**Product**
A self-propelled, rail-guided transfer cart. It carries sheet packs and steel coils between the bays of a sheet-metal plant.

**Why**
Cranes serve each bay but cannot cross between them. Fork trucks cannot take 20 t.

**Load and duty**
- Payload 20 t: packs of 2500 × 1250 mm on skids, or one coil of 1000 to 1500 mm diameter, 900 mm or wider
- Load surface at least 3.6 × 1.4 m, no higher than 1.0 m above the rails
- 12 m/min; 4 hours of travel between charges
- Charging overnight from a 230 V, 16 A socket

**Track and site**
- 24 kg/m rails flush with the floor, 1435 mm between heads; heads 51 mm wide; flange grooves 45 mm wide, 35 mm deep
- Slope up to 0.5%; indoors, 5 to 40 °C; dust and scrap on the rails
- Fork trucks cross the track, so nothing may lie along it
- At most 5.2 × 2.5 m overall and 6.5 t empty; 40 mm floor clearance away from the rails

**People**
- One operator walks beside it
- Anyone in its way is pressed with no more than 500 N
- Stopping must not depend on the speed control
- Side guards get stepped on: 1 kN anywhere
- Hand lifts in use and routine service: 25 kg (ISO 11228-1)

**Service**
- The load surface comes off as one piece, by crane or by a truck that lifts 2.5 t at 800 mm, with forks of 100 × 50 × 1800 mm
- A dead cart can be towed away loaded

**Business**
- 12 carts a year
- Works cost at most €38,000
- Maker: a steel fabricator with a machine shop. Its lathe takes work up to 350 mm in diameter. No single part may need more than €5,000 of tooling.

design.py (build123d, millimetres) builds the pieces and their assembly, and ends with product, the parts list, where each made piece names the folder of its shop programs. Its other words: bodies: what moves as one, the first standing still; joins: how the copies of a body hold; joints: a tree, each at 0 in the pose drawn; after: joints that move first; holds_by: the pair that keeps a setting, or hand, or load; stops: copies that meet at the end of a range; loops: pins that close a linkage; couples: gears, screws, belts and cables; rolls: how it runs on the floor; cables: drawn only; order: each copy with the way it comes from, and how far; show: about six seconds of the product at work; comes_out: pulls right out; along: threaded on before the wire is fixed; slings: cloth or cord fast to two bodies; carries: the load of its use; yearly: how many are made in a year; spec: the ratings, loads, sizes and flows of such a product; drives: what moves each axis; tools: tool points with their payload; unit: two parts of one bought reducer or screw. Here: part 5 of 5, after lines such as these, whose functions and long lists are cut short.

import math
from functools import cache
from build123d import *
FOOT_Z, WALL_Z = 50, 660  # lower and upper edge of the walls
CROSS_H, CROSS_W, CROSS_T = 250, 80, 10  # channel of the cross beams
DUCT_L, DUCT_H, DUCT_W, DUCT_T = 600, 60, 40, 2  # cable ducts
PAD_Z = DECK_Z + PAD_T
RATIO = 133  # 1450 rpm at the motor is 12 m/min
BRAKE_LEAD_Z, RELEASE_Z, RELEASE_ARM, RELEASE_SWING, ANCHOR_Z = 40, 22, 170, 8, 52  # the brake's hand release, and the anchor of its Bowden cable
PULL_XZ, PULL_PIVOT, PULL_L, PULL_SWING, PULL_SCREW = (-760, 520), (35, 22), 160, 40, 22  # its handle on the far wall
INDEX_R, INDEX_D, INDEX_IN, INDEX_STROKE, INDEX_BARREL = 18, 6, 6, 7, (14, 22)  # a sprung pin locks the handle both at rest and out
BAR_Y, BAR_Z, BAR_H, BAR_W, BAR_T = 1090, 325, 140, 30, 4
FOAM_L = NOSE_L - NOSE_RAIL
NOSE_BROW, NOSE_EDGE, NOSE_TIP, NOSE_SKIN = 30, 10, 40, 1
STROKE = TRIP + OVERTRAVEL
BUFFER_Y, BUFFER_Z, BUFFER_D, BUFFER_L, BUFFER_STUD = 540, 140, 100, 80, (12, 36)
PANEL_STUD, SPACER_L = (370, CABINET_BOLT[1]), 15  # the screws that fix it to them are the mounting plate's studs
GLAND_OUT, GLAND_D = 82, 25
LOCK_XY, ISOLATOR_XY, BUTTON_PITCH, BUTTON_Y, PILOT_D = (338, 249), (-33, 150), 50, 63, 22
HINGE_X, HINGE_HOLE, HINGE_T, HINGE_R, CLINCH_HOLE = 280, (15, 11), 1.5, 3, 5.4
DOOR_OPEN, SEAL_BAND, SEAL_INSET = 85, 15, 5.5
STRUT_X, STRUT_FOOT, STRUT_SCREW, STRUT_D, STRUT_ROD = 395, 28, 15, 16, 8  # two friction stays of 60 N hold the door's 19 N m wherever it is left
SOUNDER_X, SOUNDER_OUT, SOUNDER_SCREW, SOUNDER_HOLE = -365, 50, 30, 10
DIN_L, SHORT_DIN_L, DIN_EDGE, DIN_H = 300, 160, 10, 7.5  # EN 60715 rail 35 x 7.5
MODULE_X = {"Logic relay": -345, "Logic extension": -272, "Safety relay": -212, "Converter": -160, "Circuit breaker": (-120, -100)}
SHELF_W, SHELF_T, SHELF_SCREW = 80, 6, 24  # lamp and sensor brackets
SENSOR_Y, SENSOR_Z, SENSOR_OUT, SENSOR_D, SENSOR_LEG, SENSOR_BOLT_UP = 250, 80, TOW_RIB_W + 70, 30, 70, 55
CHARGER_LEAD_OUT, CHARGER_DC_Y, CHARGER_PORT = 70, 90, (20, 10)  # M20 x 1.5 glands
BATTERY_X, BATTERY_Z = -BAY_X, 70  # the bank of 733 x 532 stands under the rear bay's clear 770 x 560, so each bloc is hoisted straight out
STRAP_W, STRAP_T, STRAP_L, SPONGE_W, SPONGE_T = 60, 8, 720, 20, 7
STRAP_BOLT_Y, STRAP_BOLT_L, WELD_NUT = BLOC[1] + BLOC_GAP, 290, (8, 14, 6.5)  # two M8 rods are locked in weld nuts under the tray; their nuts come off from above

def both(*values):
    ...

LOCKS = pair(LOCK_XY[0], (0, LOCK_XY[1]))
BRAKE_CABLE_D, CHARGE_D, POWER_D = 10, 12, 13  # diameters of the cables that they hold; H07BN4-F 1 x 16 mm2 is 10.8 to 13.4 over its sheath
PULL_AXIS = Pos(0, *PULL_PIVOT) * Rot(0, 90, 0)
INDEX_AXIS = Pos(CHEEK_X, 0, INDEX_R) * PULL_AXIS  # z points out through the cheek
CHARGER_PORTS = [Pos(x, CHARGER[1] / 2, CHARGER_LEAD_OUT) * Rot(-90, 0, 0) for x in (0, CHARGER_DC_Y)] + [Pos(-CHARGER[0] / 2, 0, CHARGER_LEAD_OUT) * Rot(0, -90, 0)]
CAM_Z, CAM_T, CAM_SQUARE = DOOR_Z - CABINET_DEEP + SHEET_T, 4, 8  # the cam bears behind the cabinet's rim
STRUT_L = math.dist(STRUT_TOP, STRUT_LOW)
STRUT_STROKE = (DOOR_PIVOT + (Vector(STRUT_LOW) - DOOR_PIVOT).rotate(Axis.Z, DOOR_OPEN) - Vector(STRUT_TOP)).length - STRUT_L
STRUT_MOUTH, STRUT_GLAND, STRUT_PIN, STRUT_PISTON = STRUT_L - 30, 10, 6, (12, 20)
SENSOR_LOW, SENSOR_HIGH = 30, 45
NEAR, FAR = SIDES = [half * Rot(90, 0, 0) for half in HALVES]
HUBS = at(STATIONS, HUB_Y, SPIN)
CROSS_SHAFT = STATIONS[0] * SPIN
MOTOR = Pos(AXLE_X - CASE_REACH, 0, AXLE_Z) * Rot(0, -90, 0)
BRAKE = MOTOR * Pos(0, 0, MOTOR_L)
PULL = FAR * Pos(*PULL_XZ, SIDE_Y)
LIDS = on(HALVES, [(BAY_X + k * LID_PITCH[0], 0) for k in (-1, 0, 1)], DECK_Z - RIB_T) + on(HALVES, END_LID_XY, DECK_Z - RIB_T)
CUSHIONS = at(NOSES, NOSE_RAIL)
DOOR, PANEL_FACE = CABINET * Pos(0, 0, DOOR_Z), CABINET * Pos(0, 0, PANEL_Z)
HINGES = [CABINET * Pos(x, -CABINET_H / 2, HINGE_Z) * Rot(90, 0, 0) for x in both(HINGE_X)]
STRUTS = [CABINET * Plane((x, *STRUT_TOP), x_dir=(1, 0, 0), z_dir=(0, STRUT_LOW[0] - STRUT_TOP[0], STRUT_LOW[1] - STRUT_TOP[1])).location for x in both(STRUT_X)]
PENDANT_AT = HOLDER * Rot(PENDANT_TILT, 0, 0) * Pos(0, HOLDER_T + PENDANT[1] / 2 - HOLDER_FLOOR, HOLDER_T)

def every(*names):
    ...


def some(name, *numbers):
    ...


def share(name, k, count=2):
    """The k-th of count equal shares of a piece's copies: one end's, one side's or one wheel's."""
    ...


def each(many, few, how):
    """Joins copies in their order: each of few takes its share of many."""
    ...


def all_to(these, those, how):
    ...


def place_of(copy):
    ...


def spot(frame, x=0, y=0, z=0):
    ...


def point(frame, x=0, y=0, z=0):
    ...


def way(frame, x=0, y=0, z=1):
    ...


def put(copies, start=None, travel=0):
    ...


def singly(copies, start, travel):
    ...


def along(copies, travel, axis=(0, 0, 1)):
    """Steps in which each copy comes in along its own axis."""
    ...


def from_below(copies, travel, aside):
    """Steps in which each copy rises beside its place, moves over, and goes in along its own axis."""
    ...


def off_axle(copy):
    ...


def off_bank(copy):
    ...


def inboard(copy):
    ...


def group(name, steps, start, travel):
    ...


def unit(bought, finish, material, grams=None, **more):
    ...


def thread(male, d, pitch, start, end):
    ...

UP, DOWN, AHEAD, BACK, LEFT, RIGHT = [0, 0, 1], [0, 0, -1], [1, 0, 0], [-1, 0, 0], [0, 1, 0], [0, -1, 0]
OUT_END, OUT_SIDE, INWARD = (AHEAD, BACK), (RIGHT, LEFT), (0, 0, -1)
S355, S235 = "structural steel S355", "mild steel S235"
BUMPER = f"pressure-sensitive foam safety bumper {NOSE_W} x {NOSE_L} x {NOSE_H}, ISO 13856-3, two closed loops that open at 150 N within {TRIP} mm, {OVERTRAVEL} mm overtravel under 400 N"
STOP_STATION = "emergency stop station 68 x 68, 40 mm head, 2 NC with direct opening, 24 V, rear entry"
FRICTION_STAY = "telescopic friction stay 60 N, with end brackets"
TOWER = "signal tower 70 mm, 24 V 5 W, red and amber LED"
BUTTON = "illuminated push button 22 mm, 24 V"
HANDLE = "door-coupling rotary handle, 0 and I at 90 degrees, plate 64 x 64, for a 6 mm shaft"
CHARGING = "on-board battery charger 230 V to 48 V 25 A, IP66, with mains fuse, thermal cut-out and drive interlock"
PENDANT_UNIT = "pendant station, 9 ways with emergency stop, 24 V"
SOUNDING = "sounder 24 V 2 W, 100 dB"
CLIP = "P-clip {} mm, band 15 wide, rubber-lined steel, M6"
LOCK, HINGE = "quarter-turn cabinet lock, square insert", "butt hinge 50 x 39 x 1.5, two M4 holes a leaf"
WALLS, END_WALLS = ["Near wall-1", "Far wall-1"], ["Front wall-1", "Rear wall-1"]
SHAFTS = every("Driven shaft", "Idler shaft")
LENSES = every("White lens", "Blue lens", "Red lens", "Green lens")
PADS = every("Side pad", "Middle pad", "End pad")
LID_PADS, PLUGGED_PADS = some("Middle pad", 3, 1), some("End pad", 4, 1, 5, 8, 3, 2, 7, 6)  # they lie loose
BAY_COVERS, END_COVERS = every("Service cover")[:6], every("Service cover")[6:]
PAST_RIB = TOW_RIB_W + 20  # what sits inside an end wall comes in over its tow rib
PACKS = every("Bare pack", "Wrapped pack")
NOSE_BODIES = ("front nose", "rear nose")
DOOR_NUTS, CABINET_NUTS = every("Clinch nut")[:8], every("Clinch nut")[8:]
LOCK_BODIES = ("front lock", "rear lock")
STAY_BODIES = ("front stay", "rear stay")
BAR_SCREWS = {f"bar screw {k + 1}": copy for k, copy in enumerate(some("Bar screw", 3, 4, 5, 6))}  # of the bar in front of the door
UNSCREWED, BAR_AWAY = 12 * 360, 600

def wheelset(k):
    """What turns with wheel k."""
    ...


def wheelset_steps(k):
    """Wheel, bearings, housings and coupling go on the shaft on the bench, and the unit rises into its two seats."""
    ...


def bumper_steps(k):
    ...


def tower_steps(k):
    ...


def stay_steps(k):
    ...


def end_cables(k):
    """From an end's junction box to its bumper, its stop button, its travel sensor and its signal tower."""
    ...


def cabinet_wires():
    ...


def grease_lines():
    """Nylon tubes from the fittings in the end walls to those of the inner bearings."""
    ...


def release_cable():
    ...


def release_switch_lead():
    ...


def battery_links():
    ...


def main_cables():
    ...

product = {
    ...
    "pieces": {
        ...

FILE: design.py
        "Bumper cover": unit(BUMPER, "#dcd22a plastic", "fabric", 1100),
        "Bumper tip": unit(BUMPER, "#dcd22a plastic", "foam", 1500),
        "Buffer": unit("rubber buffer 100 x 80, stud M12 x 36", "black rubber", "rubber NR", 1000, threads=[thread(True, 12, 1.75, (0, 0, 0), (0, 0, -BUFFER_STUD[1]))]),
        "Travel sensor": unit("RFID reader M30, 13.56 MHz, 60 mm range with a 50 mm transponder, one switching output, 24 V", "chrome", "brass C360", 160, threads=[thread(True, SENSOR_D, 1.5, (0, 0, SHELF_T), (0, 0, -SENSOR_LOW))]),
        "Sensor nut": unit("hex lock nut M30x1.5", "chrome", "brass C360", threads=[thread(False, SENSOR_D, 1.5, (0, 0, 0), (0, 0, 5))]),
        "Tower base": unit(TOWER, "black plastic", "PA6", 220, threads=[thread(False, 5, 0.8, (0, y, 0), (0, y, 12)) for y in both(SHELF_SCREW)]),
        "Red lamp": unit(TOWER, "#e02020 plastic", "PC", 80),
        "Tower ring": unit(TOWER, "black plastic", "PA6", 20),
        "Amber lamp": unit(TOWER, "#b98520 plastic", "PC", 75),
        "Tower cap": unit(TOWER, "black plastic", "PA6", 25),
        "Junction box": unit("junction box with terminals and membrane entries, IP65, 24 V", "light grey plastic", "PC", 260),
        "Charger": unit(CHARGING, "aluminium", "aluminium A380", 5500, threads=[thread(False, CHARGER_PORT[0], 1.5, spot(port), spot(port, z=-CHARGER_PORT[1] - 2)) for port in CHARGER_PORTS]),
        "Charger gland": unit("cable gland M20 x 1.5, cable 6 to 12 mm, nylon, IP68", "#9a9c94 plastic", "PA6", 12, threads=[thread(True, CHARGER_PORT[0], 1.5, (0, 0, 0), (0, 0, -CHARGER_PORT[1]))]),
        "Earth lug": unit("bare ring terminal 6 mm2, M6", "tin", "copper", 2.1),
        "Charging inlet": unit("CEE appliance inlet 230 V 16 A, 2P + E, with rear cover and cord grip", "#2a56b4 plastic", "PA6 V0", 110),
        "Duct bush": unit("ribbed open edge bush for a 40 x 60 x 2 tube", "black rubber", "rubber EPDM"),
        "Clip band": unit(CLIP.format(CHARGE_D), "zinc steel", "zinc steel", 10.1),
        "Clip liner": unit(CLIP.format(CHARGE_D), "black rubber", "rubber", 1.8, flexible=True),
        "Large clip band": unit(CLIP.format(POWER_D), "zinc steel", "zinc steel", 12.4),
        "Large clip liner": unit(CLIP.format(POWER_D), "black rubber", "rubber", 2.4, flexible=True),
        "Small clip band": unit(CLIP.format(BRAKE_CABLE_D), "zinc steel", "zinc steel", 9.1),
        "Small clip liner": unit(CLIP.format(BRAKE_CABLE_D), "black rubber", "rubber", 1.6, flexible=True),
        "Large grommet": unit("rubber grommet for a 45 mm hole, 15 mm wall", "black rubber", "rubber EPDM"),
        "Knee grommet": unit("rubber grommet for a 45 mm hole, 10 mm wall", "black rubber", "rubber EPDM"),
        "Small grommet": unit("rubber grommet for a 30 mm hole, 15 mm wall", "black rubber", "rubber EPDM"),
        "Battery bloc": unit("sealed gel lead-acid traction battery 6 V 210 Ah, with terminal covers and lifting lugs", "#3f9a4a plastic", "PP", 32000),

        "Strap sponge": unit(f"self-adhesive EPDM sponge strip {SPONGE_W} x 10", "black rubber", "foam", 22),  # drawn squeezed by 30%
        "Strap bolt": {"bought": f"ROD M8x{STRAP_BOLT_L}"},
        "Weld nut": unit("hexagon weld nut DIN 929 M8, unplated", "steel", S235, 6, threads=[thread(False, 8, 1.25, (0, 0, 0), (0, 0, WELD_NUT[2]))]),
        "Fuse box": unit("battery fuse box with two-pole disconnect 48 V DC 125 A, fuses 63 A and 32 A behind a flap, rear entries, IP65", "light grey plastic", "PC V0", 1600),
        "Stop box": unit(STOP_STATION, "yellow plastic", "ABS", 125),
        "Stop head": unit(STOP_STATION, "#d21f2c plastic", "PA6", 14),
        "Panel spacer": unit("threaded spacer nut M6, 15 long, 10 across flats, zinc steel", "zinc steel", S235, threads=[thread(False, 6, 1, (0, 0, 0), (0, 0, SPACER_L))]),
        "Motor controller": unit("four-quadrant DC motor controller 48 V 200 A, 10 mF link, with key input and brake output", "#2b2f36 plastic", "aluminium A380", 1900),
        "Line contactor": unit("DC line contactor 48 V 125 A with mirror contact and linked NO contact 48 V 3 A DC-13, coil 24 V", "black plastic", "PA6-GF30 V0", 640),
        "Precharge relay": unit("flange-mounted relay, 1 NO 60 V DC 10 A, coil 24 V", "black plastic", "PBT-GF30 V0", 80),
        "Precharge resistor": unit("aluminium-clad wirewound resistor 33 ohm, size HS100", "aluminium", "aluminium 6063-T6", 115),
        "DIN rail": unit(f"top-hat rail EN 60715 35 x 7.5 x {DIN_L}", "zinc steel", "steel DC01"),
        "Short rail": unit(f"top-hat rail EN 60715 35 x 7.5 x {SHORT_DIN_L}", "zinc steel", "steel DC01"),
        "Logic relay": unit("programmable logic relay 24 V, 8 inputs and 4 outputs, rail clip", "#b9bcc0 plastic", "PC-ABS V0", 200),
        "Logic extension": unit("extension for the logic relay 24 V, 8 inputs and 8 outputs, rail clip", "#b9bcc0 plastic", "PC-ABS V0", 220),
        "Safety relay": unit("configurable safety relay 24 V, 12 inputs and 4 safe outputs, rail clip", "yellow plastic", "PC-ABS V0", 240),
        "Converter": unit("DC converter 48 V to 24 V 10 A, rail clip", "aluminium", "aluminium 5052-H32", 700),
        "Circuit breaker": unit("miniature circuit breaker 4 A DC, curve C, rail clip", "white plastic", "PA6 V0", 120),
        "Terminal strip": unit("terminal blocks, 4 x 35 mm2 125 A with partitions and 8 double 1.5 mm2, rail clip and end clamps", "grey plastic", "PA6 V0", 400),
        "Control strip": unit("terminal blocks, 22 double 2.5 mm2, rail clip and end clamps", "grey plastic", "PA6 V0", 240),
        "Cable gland": unit("cable gland M25 x 1.5, cable 9 to 17 mm, nylon, IP68", "#9a9c94 plastic", "PA6", 19, threads=[thread(True, GLAND_D, 1.5, (0, 0, 0), (0, 0, -10))]),
        "Gland nut": unit("gland lock nut M25x1.5", "#9a9c94 plastic", "PA6", 3, threads=[thread(False, GLAND_D, 1.5, (0, 0, 0), (0, 0, 6))]),
        "Sounder": unit(SOUNDING, "#1e2436 plastic", "ABS", 160, threads=[thread(False, 4, 0.7, (x, 0, 0), (x, 0, 10)) for x in both(SOUNDER_SCREW)]),
        "Sounder face": unit(SOUNDING, "aluminium", "aluminium 5052-H32", 15),
        "Door seal": unit("self-adhesive hollow EPDM lip seal 15 x 23, 0.04 N a mm at 2.5 mm squeeze", "black rubber", "rubber EPDM", 230),
        "Door stay tube": unit(FRICTION_STAY, "stainless steel", "stainless steel 304", 210),
        "Door stay rod": unit(FRICTION_STAY, "stainless steel", "stainless steel 304", 125),
        "Door stay bracket": unit(FRICTION_STAY, "stainless steel", "stainless steel 304", 50, threads=[thread(False, 4, 0.7, (0, y, STRUT_FOOT), (0, y, STRUT_FOOT - 5)) for y in both(STRUT_SCREW)]),
        "Door lock": unit(LOCK, "#1b1e33 plastic", "PA6-GF30", 30, threads=[thread(True, PILOT_D, 1.5, (0, 0, 0), (0, 0, -16))]),
        "Lock spindle": unit(LOCK, "zinc steel", "zinc", 18, threads=[thread(False, 6, 1, (0, 0, 0.2 - CAM_Z - CAM_T), (0, 0, 10 - CAM_Z - CAM_T))]),
        "Lock cam": unit("ramped cam 25 for a quarter-turn lock, 8 mm square hole", "zinc steel", S235, 18),
        "Button body": unit(BUTTON, "chrome", "zinc", 45, threads=[thread(True, PILOT_D, 1.5, (0, 0, 0), (0, 0, -16))]),
        **{f"{name} lens": unit(BUTTON, f"{colour} plastic", "PC", 4) for name, colour in (("White", "white"), ("Blue", "#1f58b8"), ("Red", "#c81830"), ("Green", "#149a78"))},
        "Panel nut": unit("panel nut M22x1.5", "black plastic", "PA6", 3, threads=[thread(False, PILOT_D, 1.5, (0, 0, 0), (0, 0, 5))]),
        "Isolator plate": unit(HANDLE, "#e0b81e plastic", "PA6", 40),
        "Isolator knob": unit(HANDLE, "#8e1428 plastic", "PA6", 30),
        "Isolator block": unit("base-mounted isolator switch with shaft, 48 V DC 125 A", "grey plastic", "PA6-GF30 V0", 350),
        "Hinge door leaf": unit(HINGE, "zinc steel", "steel DC01"),
        "Hinge frame leaf": unit(HINGE, "zinc steel", "steel DC01"),
        "Pendant case": unit(PENDANT_UNIT, "#ead82c plastic", "PP", 750),
        "Pendant keys": unit(PENDANT_UNIT, "black plastic", "PA6", 220),
        "Start key": unit(PENDANT_UNIT, "#2fa060 plastic", "PA6", 15),
        "Blue key": unit(PENDANT_UNIT, "#2a62c0 plastic", "PA6", 15),
        "Stop button": unit(PENDANT_UNIT, "#d21f2c plastic", "PA6", 35),
        "Pendant sleeve": unit(PENDANT_UNIT, "black plastic", "PVC", 110),
        "Skid": unit("timber skid 2500 x 1250", "pine", "pine", prop=True),
        "Bare pack": unit("steel sheet pack 2500 x 1250", "#e4e6ee paint", S235, prop=True),
        "Wrapped pack": unit("steel sheet pack 2500 x 1250, wrapped", "#1c55c4 plastic", S235, prop=True),
    },
    "bodies": {
        "chassis": ["Top plate-1"],
        "drive axle": wheelset(0) + wheelset(1) + every("Half coupling", "Coupling key", "Coupling bolt", "Coupling nut", "Cross shaft", "Drive key", "Circlip", "Reducer output"),
        "near idler": wheelset(2),
        "far idler": wheelset(3),
        "armature": every("Motor armature", "Motor key", "Brake disc", "Reducer input"),
        **{body: share("Bumper tip", k) for k, body in enumerate(NOSE_BODIES)},
        "release lever": every("Release lever"),
        "release handle": every("Release handle"),
        "release pin": every("Release pin"),
        **{body: [copy] for body, copy in BAR_SCREWS.items()},
        "middle bar": ["Middle bar-1"],
        "door": every("Door", "Door seal", "Door lock", "Button body", "Panel nut", "Isolator plate", "Handle screw", "Hinge door leaf") + LENSES + share("Hinge screw", 0) + DOOR_NUTS + share("Door stay bracket", 1) + share("Door stay screw", 1),
        **{body: share("Door stay tube", k) for k, body in enumerate(STAY_BODIES)},
        **{body + " rod": share("Door stay rod", k) for k, body in enumerate(STAY_BODIES)},
        "isolator": every("Isolator knob"),
        **{body: [f"{name}-{k + 1}" for name in ("Lock spindle", "Lock cam", "Cam bolt")] for k, body in enumerate(LOCK_BODIES)},
    },
    "joins": [  # MAG welds; the cabinet is TIG welded
        *each(every("Beam rib"), every("Inner web"), "weld"), *each(every("Beam floor"), every("Inner web"), "weld"),
        *each(every("Beam rib"), WALLS, "weld"), *each(every("Beam floor"), WALLS, "weld"), *each(every("Foot strip"), WALLS, "weld"),
        *all_to(every("Cross beam", "Battery bearer", "Tow rib") + END_WALLS, every("Inner web"), "weld"), *all_to(END_WALLS, WALLS, "weld"), *each(every("Tow rib"), END_WALLS, "weld"),
        *each(every("Knee"), some("Inner web", 2, 1, 1, 2), "weld"), *each(every("Knee"), some("Cross beam", 2, 5), "weld"),
        *all_to(["Drive plate-1"], some("Cross beam", 2, 3), "weld"), *each(every("Cable duct"), some("Inner web", 1, 1, 1) + END_WALLS, "weld"),
        *all_to(WALLS + END_WALLS + every("Inner web", "Cross beam"), ["Top plate-1"], "weld"),
        *all_to(every("Edge rail", "Platform end", "Pocket web", "Deck rib", "Hatch coaming", "End ledge", "Pad stop", "Saddle stop"), ["Deck plate-1"], "weld"),
        *[join for k in (0, 1) for join in all_to(share("Hatch coaming", k), share("Deck rib", k), "weld")],
        *each(every("Hatch ledge"), every("Hatch coaming"), "weld"), *each(every("Cover rib"), every("Service cover"), "weld"),
        *each(every("Long side"), every("Edge rail"), "weld"), *each(every("Short side"), every("Edge rail"), "weld"), *all_to(every("Platform end"), every("Edge rail"), "weld"),
        *each(some("Pocket web", 1, 2, 4, 5), every("Mid pocket floor"), "weld"), *each(some("Pocket web", 3, 6), every("End pocket floor"), "weld"), *each(every("Platform end"), every("End pocket floor"), "weld"),
        *each(every("Deck rib"), some("Long side", 1, 2), "weld"), *each(every("Deck rib"), some("Long side", 4, 3), "weld"),
        *all_to(every("Pocket web", "Deck rib"), every("Edge rail"), "weld"), *all_to(every("Long side", "Deck rib"), ["Top plate-1"], "rests"),
        *each(every("Saddle tray"), every("Long side"), "weld"), *each(every("Tray end"), every("Saddle tray"), "weld"),
        *[[pad, "Deck plate-1", "rests" if pad in LID_PADS + PLUGGED_PADS else "glue"] for pad in PADS], *each(every("Coil saddle"), every("Saddle tray"), "rests"),
        *each(every("Deck plug"), PLUGGED_PADS, "glue"),
        *[join for covers, ledge in ((BAY_COVERS, "Hatch ledge"), (END_COVERS, "End ledge")) for k in (0, 1) for join in each(covers, every(ledge)[k::2], "rests")],
        ["Door seal-1", "Door-1", "glue"], *all_to(every("Strap sponge"), ["Battery strap-1"], "glue"), *all_to(every("Weld nut"), ["Battery tray-1"], "weld"),
        *each(every("Bumper rail", "Bumper tip"), 2 * every("Bumper cover"), "glue"),
        *[join for k in (0, 1) for join in all_to(share("Carrier post", k) + share("Carrier angle", k), share("Carrier tube", k), "weld")],
        *all_to(every("Gland side", "Plain side"), ["Cabinet-1"], "weld"),
        *each(every("Stay foot"), every("Stay arm"), "weld"), *each(every("Stay head"), every("Stay arm"), "weld"),
        *each(every("Wheel"), SHAFTS, "press"), *each(every("Bearing inner ring"), SHAFTS + SHAFTS, "press"),
        *each(every("Half coupling"), SHAFTS[:2] + some("Cross shaft", 1, 1), "press"),
        *each(every("Wheel seal"), every("Bearing housing"), "press"), *each(every("Cover seal"), every("Seal cover"), "press"),
        *each(every("Duct bush"), every("Cable duct"), "press"), *all_to(DOOR_NUTS, ["Door-1"], "press"), *all_to(CABINET_NUTS, ["Cabinet-1"], "press"),
        *all_to(every(*MODULE_X), ["DIN rail-1"], "clamp"), ["Terminal strip-1", "DIN rail-2", "clamp"], ["Control strip-1", "Short rail-1", "clamp"],
        ["Pendant case-1", "Pendant holder-1", "rests"], *all_to(every("Battery bloc"), ["Battery tray-1"], "rests"),
        *all_to(["Skid-1"], every("Side pad", "Middle pad"), "rests"), *each(PACKS, every("Skid"), "rests"), *each(every("Skid")[1:], PACKS[:3], "rests"),
    ],
    "joints": [
        {"name": "drive axle", "type": "hinge", "on": "chassis", "moves": "drive axle", "at": point(CROSS_SHAFT), "axis": LEFT},
        *[{"name": name, "type": "hinge", "on": "chassis", "moves": name, "at": point(HUBS[k]), "axis": LEFT} for k, name in ((2, "near idler"), (3, "far idler"))],
        {"name": "armature", "type": "hinge", "on": "chassis", "moves": "armature", "at": point(MOTOR), "axis": AHEAD},
        *[{"name": name, "type": "slide", "on": "chassis", "moves": name, "at": point(CUSHIONS[k], z=FOAM_L - NOSE_TIP), "axis": OUT_END[1 - k], "range": [0, STROKE]} for k, name in enumerate(NOSE_BODIES)],
        {"name": "release handle", "type": "hinge", "on": "chassis", "moves": "release handle", "at": point(PULL * PULL_AXIS), "axis": way(PULL, -1, 0, 0), "range": [0, PULL_SWING],
         "after": {"release pin": INDEX_STROKE}, "holds_by": ["Release pin-1", "Release handle-1"]},
        {"name": "release pin", "type": "slide", "on": "chassis", "moves": "release pin", "at": point(PULL * INDEX_AXIS), "axis": way(PULL * INDEX_AXIS), "range": [0, INDEX_STROKE], "holds_by": "hand"},
        {"name": "release lever", "type": "hinge", "on": "chassis", "moves": "release lever", "at": point(BRAKE, z=RELEASE_Z), "axis": way(BRAKE, 1, 0, 0), "range": [0, RELEASE_SWING]},
        *[{"name": name, "type": "screw", "on": "chassis", "moves": name, "at": point(place_of(copy)), "axis": RIGHT, "pitch": 1, "range": [0, UNSCREWED], "comes_out": True, "holds_by": [copy, "Middle bar-1"]} for name, copy in BAR_SCREWS.items()],
        {"name": "middle bar", "type": "slide", "on": "chassis", "moves": "middle bar", "at": point(NEAR, 0, BAR_Z, BAR_Y), "axis": RIGHT, "range": [0, BAR_AWAY], "comes_out": True,
         "after": dict.fromkeys(BAR_SCREWS, UNSCREWED), "holds_by": ["Bar screw-3", "Middle bar-1"]},
        {"name": "door", "type": "hinge", "on": "chassis", "moves": "door", "at": point(HINGES[0], z=HINGE_R), "axis": AHEAD, "range": [0, DOOR_OPEN],
         "after": {**dict.fromkeys(BAR_SCREWS, UNSCREWED), "middle bar": BAR_AWAY, **dict.fromkeys(LOCK_BODIES, 90)}, "holds_by": ["Door stay rod-1", "Door stay tube-1"]},
        *[{"name": name, "type": "hinge", "on": "chassis", "moves": name, "at": point(STRUTS[k]), "axis": AHEAD} for k, name in enumerate(STAY_BODIES)],
        *[{"name": name + " rod", "type": "slide", "on": name, "moves": name + " rod", "at": point(STRUTS[k], z=STRUT_MOUTH), "axis": way(STRUTS[k]), "range": [0, round(STRUT_STROKE, 2)]} for k, name in enumerate(STAY_BODIES)],
        *[{"name": name, "type": "hinge", "on": "door", "moves": name, "at": point(DOOR, *LOCKS[k]), "axis": RIGHT, "range": [0, 90], "holds_by": [f"Lock spindle-{k + 1}", f"Door lock-{k + 1}"]} for k, name in enumerate(LOCK_BODIES)],
        {"name": "isolator", "type": "hinge", "on": "door", "moves": "isolator", "at": point(DOOR, *ISOLATOR_XY), "axis": RIGHT, "range": [0, 90], "holds_by": ["Isolator knob-1", "Isolator plate-1"]},
    ],
    "stops": [{"joint": "door", "at": DOOR_OPEN, "between": ["Door stay rod-1", "Door stay tube-1"]}, {"joint": "release handle", "at": 0, "between": ["Release handle-1", "Release base-1"]}],
    "loops": [{"between": [name + " rod", "door"], "at": point(STRUTS[k], z=STRUT_L), "axis": AHEAD} for k, name in enumerate(STAY_BODIES)],
    "couples": [{"follows": "armature", "drive": "drive axle", "ratio": RATIO, "between": ["Reducer input-1", "Reducer output-1"], "unit": True},
                {"follows": "release lever", "drive": "release handle", "ratio": RELEASE_SWING / PULL_SWING, "cable": True}],
    "slings": [[cover, "chassis", body] for cover, body in zip(every("Bumper cover"), NOSE_BODIES)],
    "rolls": {"along": AHEAD, "wheels": [["drive axle", "Wheel-1"], ["drive axle", "Wheel-2"], ["near idler", "Wheel-3"], ["far idler", "Wheel-4"]], "driven_by": "drive axle"},
    # Rated: 14.5 N m x 133 x 0.94. Peak: the controller's current limit, set to 84 A to spare the reducer.
    "drives": [{"joint": "drive axle", "by": ["Motor case-1", "Motor armature-1"], "rated": 1800, "peak": 2700, "speed": 65, "brake": True}],
    "tools": [{"on": "Middle pad-2", "at": point(Pos(0, 0, PAD_Z)), "payload_kg": 20000}],
    "carries": [{"on": every("Side pad", "Middle pad"), "newtons": 196200}],
    # Supply rails
    #   48 V, 56 A rated and 84 A for the seconds of a start: eight blocs in series, fuse box (disconnect, slow 63 A fuse), battery cable, isolator, two line contactors in series, controller.
    #     Battery and motor cables are pairs of sheathed single cores, H07BN4-F 1 x 16 mm2 for 90 C, in free air: 105 A at 40 C. Links and cabinet wires are 16 mm2 for 90 C; switches and terminals bear 125 A.
    #     The controller's key input comes from the first breaker, so its logic draws nothing from the link.
    #     Precharge: before it passes a reset on to the safety relay, the logic relay puts 33 ohm round the contactors for 2 s. The 10 mF link takes 1.5 A at first and 12.5 J, and the contactors close on 0.1 V, or 4 A.
    #     Should that relay stick, 1.5 A give the motor 0.4 N m against the brake's 20.
    #     On the level the loaded cart draws about 22 A with its controls, which is 90 Ah of the 210 in four hours.
    #   24 V, 4 A: isolator, first breaker, converter, second breaker, terminal strip. Its plus is dark blue, as EN 60204-1 asks of DC controls. The converter has current to spare to trip the breaker.
    #   230 V, 6 A, while parked: inlet, charger, 32 A fuse, battery; the charger's interlock reaches the logic relay by the rear control cable.
    #   Earth: from the inlet to the charger in its cord, and to the chassis by a wire, lug and bolt of its own, on bare metal.
    # Loads and inputs
    #   Motor: the controller's M1 and M2, their terminals, the two motor cables.
    #   Brake, 48 V, 0.63 A: the first breaker, the controller's key input and brake output, the linked NO contacts of both contactors in series, the brake cable 2 x 1.5 mm2, the motor's box with the varistor, then its own lead.
    #     Either contactor cuts the coil, whatever the controller does: 20 ms for the safety relay, 30 for the contactor and 60 for the brake, within the 0.15 s allowed.
    #   Safety relay, inputs: two closed loops through the three stop buttons and the brake release's switch (pendant cable; control cables, junction boxes), two for each bumper (control cables, junction boxes),
    #     the forward and reverse keys' second contacts, reset, and the contactors' mirror contacts in series.
    #   Safety relay, outputs: each contactor's coil, and an enable for each of the controller's two directions. Any loop that opens drops both contactors, which cut the link's feed and the brake's lead.
    #     It resets only with both mirror contacts closed. A pressed bumper then bars its own direction only: while the other key is held it is muted, and the cart backs off at a creep.
    #   Logic relay and extension, 16 inputs: 8 pendant keys, 4 door buttons, 2 travel sensors, the charger's interlock, the safety relay's state.
    #   Logic relay and extension, 12 outputs: the precharge relay, the delayed reset, forward, reverse and speed to the controller, red and amber of both towers (control cables, junction boxes), 4 door lamps, sounder.
    "cables": [*main_cables(), *end_cables(0), *end_cables(1), *battery_links(), *cabinet_wires(), *grease_lines(), release_cable(), release_switch_lead()],
    "order": [
        put(["Inner web-1"]), put(every("Cross beam"), LEFT, 50), put(some("Cable duct", 1, 2, 3), LEFT, 50), put(["Inner web-2"], LEFT, 50),
        put(every("Knee"), DOWN, 400), put(every("Drive plate", "Battery bearer"), DOWN, 400),
        *[step for k, out in enumerate(OUT_SIDE) for step in (put(share("Beam floor", k), out, 50), put(share("Beam rib", k), out, 200), put([WALLS[k]], out, 50), put(share("Foot strip", k), out, 30))],
        *along(END_WALLS, 50), put(every("Tow rib"), DOWN, 50), put(some("Cable duct", 4, 5), UP, 300), put(["Top plate-1"], UP, 50),
        *[step for k in range(4) for step in wheelset_steps(k)], *along(every("Housing bolt"), 40), *along(every("Keeper strip"), 20), *along(every("Keeper screw"), 20),
        *group("gearmotor", [
            put(every("Reducer case", "Reducer output", "Reducer input")),
            *group("cross shaft", [put(["Cross shaft-1"]), *along(["Drive key-1"], 30)], RIGHT, 460),
            *along(every("Circlip"), 200), *along(some("Coupling key", 3, 4), 30), *along(some("Half coupling", 3, 4), 100, INWARD),
            *group("motor", [put(every("Motor case", "Motor armature", "Brake magnet", "Brake disc", "Release lever", "Brake cover")), *along(["Motor key-1"], 20)], BACK, 100),
            *along(every("Motor bolt"), 40), *along(["Reducer shim-1"], 20)], DOWN, 450),
        put(every("Washer"), UP, 300), *along(every("Reducer bolt"), 300), *from_below(every("Coupling bolt"), 50, off_axle), *from_below(every("Coupling nut"), 30, off_axle),
        *[{"put": [copy], "path": [[-45 * v for v in way(place_of(copy))], [0, 0, -WALL_Z]]} for copy in every("Coupling guard")], *along(every("Guard bolt"), 30),
        *along(every("Grease nipple")[4:], 20), *along(every("Grease fitting")[4:], PAST_RIB),
        put(every("Rail sweeper"), DOWN, 150), *along(every("Sweeper bolt"), 40), *along(every("Buffer"), 50), *along(every("Buffer nut"), PAST_RIB),
        *along(every("Tow eye"), 60), *along(every("Tow washer"), PAST_RIB), *along(every("Tow nut"), PAST_RIB),
        *along(every("Large grommet", "Knee grommet"), 30), *along(every("Small grommet"), 30), *[step for bush in every("Duct bush") for step in along([bush], 20)],
        {"put": every("Clip band", "Clip liner"), "path": [[0, 0, -30], [-CROSS_W, 0, 0], [0, 0, -WALL_Z]]}, put(every("Large clip band")[:4] + every("Large clip liner")[:4], DOWN, 30), *along(every("Clip screw")[:6], 20),
        *[{"put": copies, "path": [[0, 2 * DUCT_W, 0], [0, 0, -WALL_Z]]} for copies in (every("Large clip band")[4:] + every("Large clip liner")[4:] + every("Small clip band", "Small clip liner"), every("Clip screw")[6:])],
        *bumper_steps(0), *bumper_steps(1),
        *from_below(every("Sensor bracket"), 10, inboard), *tower_steps(0), *tower_steps(1), *along(every("Bracket screw")[:4], 30), *from_below(every("Bracket screw")[4:], 30, inboard),
        *from_below(every("Travel sensor"), 50, inboard), *along(every("Sensor nut"), 40),
        *from_below(every("Earth lug", "Earth bolt"), 20, inboard),
        *along(every("Junction box"), 30), *along(every("Junction screw"), 30),
        {"group": "charger", "steps": [put(["Charger-1"]), *along(every("Charger gland"), 30)]}, {"put": ["@charger"], "path": [[PAST_RIB, 0, 0], [0, 0, WALL_Z]]},
        *along(every("Charger screw"), PAST_RIB), *along(["Charging inlet-1"], 50), *along(every("Inlet screw"), 20),
        {"group": "tray", "steps": [put(["Battery tray-1"]), *along(every("Weld nut"), 20)]}, {"put": ["@tray"], "path": [[0, 0, 100], [-BATTERY_X, 0, 0], [0, 0, -WALL_Z]]},
        *[{"put": [copy], "path": [[0, 0, 30], [-off_bank(copy), 0, 0], [0, 0, WALL_Z]]} for copy in every("Tray bolt")], *from_below(every("Tray nut"), 30, off_bank),
        *along(every("Strap bolt"), 30), put(every("Battery bloc"), UP, 700),
        *group("strap", [put(["Battery strap-1"]), put(every("Strap sponge"), DOWN, 20)], UP, 500), *along(every("Strap nut"), 30),
        put(["Fuse box-1"], LEFT, 30), put(every("Stop box", "Stop head"), LEFT, 30), put(every("Release base", "Release handle", "Release pin"), LEFT, 30), *along(every("Fuse screw", "Stop screw", "Release screw"), 30),
        *group("cabinet", [
            put(["Cabinet-1"]), *along(CABINET_NUTS, 20), *along(every("Gland side", "Plain side"), 30, AHEAD), *along(every("Wall rail"), 20), *along(every("Panel stud"), 50), *along(every("Panel spacer"), 40),
            *along(every("Cable gland"), 20), *along(every("Gland nut"), 20), put(every("Sounder", "Sounder face"), UP, 20), {"put": every("Sounder screw"), "path": [[0, 0, -30], [0, -200, 0]]}], RIGHT, 50),
        *along(every("Cabinet bolt"), 200),
        *group("panel", [
            put(["Mounting plate-1"]), *along(every("DIN rail", "Short rail", "Motor controller", "Line contactor", "Precharge relay", "Precharge resistor"), 30), *along(every("Rail screw", "Resistor screw"), 20),
            *singly(every(*MODULE_X), AHEAD, 320), put(["Terminal strip-1"], UP, 280), put(["Control strip-1"], DOWN, 160),
            *along(["Isolator block-1"], 30), *along(every("Power screw"), 20)], RIGHT, 200),
        *along(every("Plate nut"), 200),
        {"put": every("Door stay tube", "Door stay rod", "Door stay bracket"), "path": [[0, 0, -30], [0, -120, 0]]}, *along(share("Door stay screw", 0), 20),
        {"group": "door", "steps": [
            put(["Door-1"]), *along(DOOR_NUTS, 20), *[put(list(parts), RIGHT, 60) for parts in zip(every("Door lock", "Button body"), every("Lock spindle") + LENSES)],
            *along(every("Panel nut"), 60), put(["Door seal-1"], LEFT, 30), *along(every("Lock cam"), 20), *along(every("Cam bolt"), 20)]},
        {"put": ["@door"], "path": [[0, 0, -12], [0, -120, 0]]},
        put(every("Isolator plate", "Isolator knob"), RIGHT, 30), *along(every("Handle screw"), 40), *along(share("Door stay screw", 1), 20),
        *[put([a, b], DOWN, 20) for a, b in zip(every("Hinge door leaf"), every("Hinge frame leaf"))], *along(every("Hinge screw"), 20),
        *along(every("Large sign", "Small sign", "Type plate"), 20), *along(every("Sign screw"), 20),
        *[step for k in range(4) for step in stay_steps(k)], *along(every("Stay bolt"), 30),
        *along(every("Middle bar", "End bar"), 50, (0, -1, 0)), *along(every("Bar washer"), 20), *along(every("Bar screw", "Post screw"), 20),
        *group("platform", [
            put(["Deck plate-1"]), put(every("Hatch coaming", "End ledge"), DOWN, 30), put(every("Hatch ledge"), DOWN, 200), put(every("Deck rib"), DOWN, 200), put(every("Pocket web"), DOWN, 50),
            *[put(share("Edge rail", k), out, 50) for k, out in enumerate(OUT_SIDE)], *along(every("Platform end"), 30),
            put(every("End pocket floor", "Mid pocket floor"), DOWN, 30), *[put(share("Long side", k) + share("Short side", k), out, 30) for k, out in enumerate(OUT_SIDE)],
            *[put(share("Saddle tray", k), out, 50) for k, out in enumerate(OUT_SIDE)], put(every("Tray end"), UP, 80), put(every("Saddle stop", "Pad stop"), UP, 30)], UP, 200),
        put(every("Platform washer"), UP, 200), *along(every("Platform bolt"), 200), put([pad for pad in PADS if pad not in LID_PADS + PLUGGED_PADS], UP, 60),
        *[step for k, cover in enumerate(every("Service cover")) for step in group(f"cover {k + 1}", [put([cover]), put(share("Cover rib", k, len(LIDS)), DOWN, 20)], UP, 150)], put(LID_PADS, UP, 80),
        *[step for pad, plug in zip(PLUGGED_PADS, every("Deck plug")) for step in group("loose " + pad, [put([pad]), put([plug], DOWN, 20)], UP, 80)],
        put(every("Coil saddle"), UP, 150), put(["Pendant holder-1"], RIGHT, 50), *along(every("Holder screw"), 20),
        put(every("Pendant case", "Pendant keys", "Start key", "Blue key", "Stop button", "Pendant sleeve"), way(PENDANT_AT), 100),
        *singly([copy for layer in zip(every("Skid"), PACKS) for copy in layer], UP, 50),
    ],
    "show": [
        {"light": True, "seconds": 0.3},
        {"move": {"drive axle": 300}, "seconds": 2.4},
        {"move": {"front nose": STROKE}, "seconds": 0.5},
        {"move": {"drive axle": -120, "front nose": 0}, "seconds": 2.4},
        {"move": {"rear nose": STROKE}, "seconds": 0.5},
        {"move": {"drive axle": 0, "rear nose": 0}, "seconds": 0.9},
    ],
    "spec": {
        "grams": 5500000,
        "volts": 48, "watts": 2200, "run_hours": 4,
        "loads": [{"joint": "drive axle", "newton_metres": 1800}, {"on": "Bumper rail-1", "newtons": 400, "way": BACK}],
    },
}
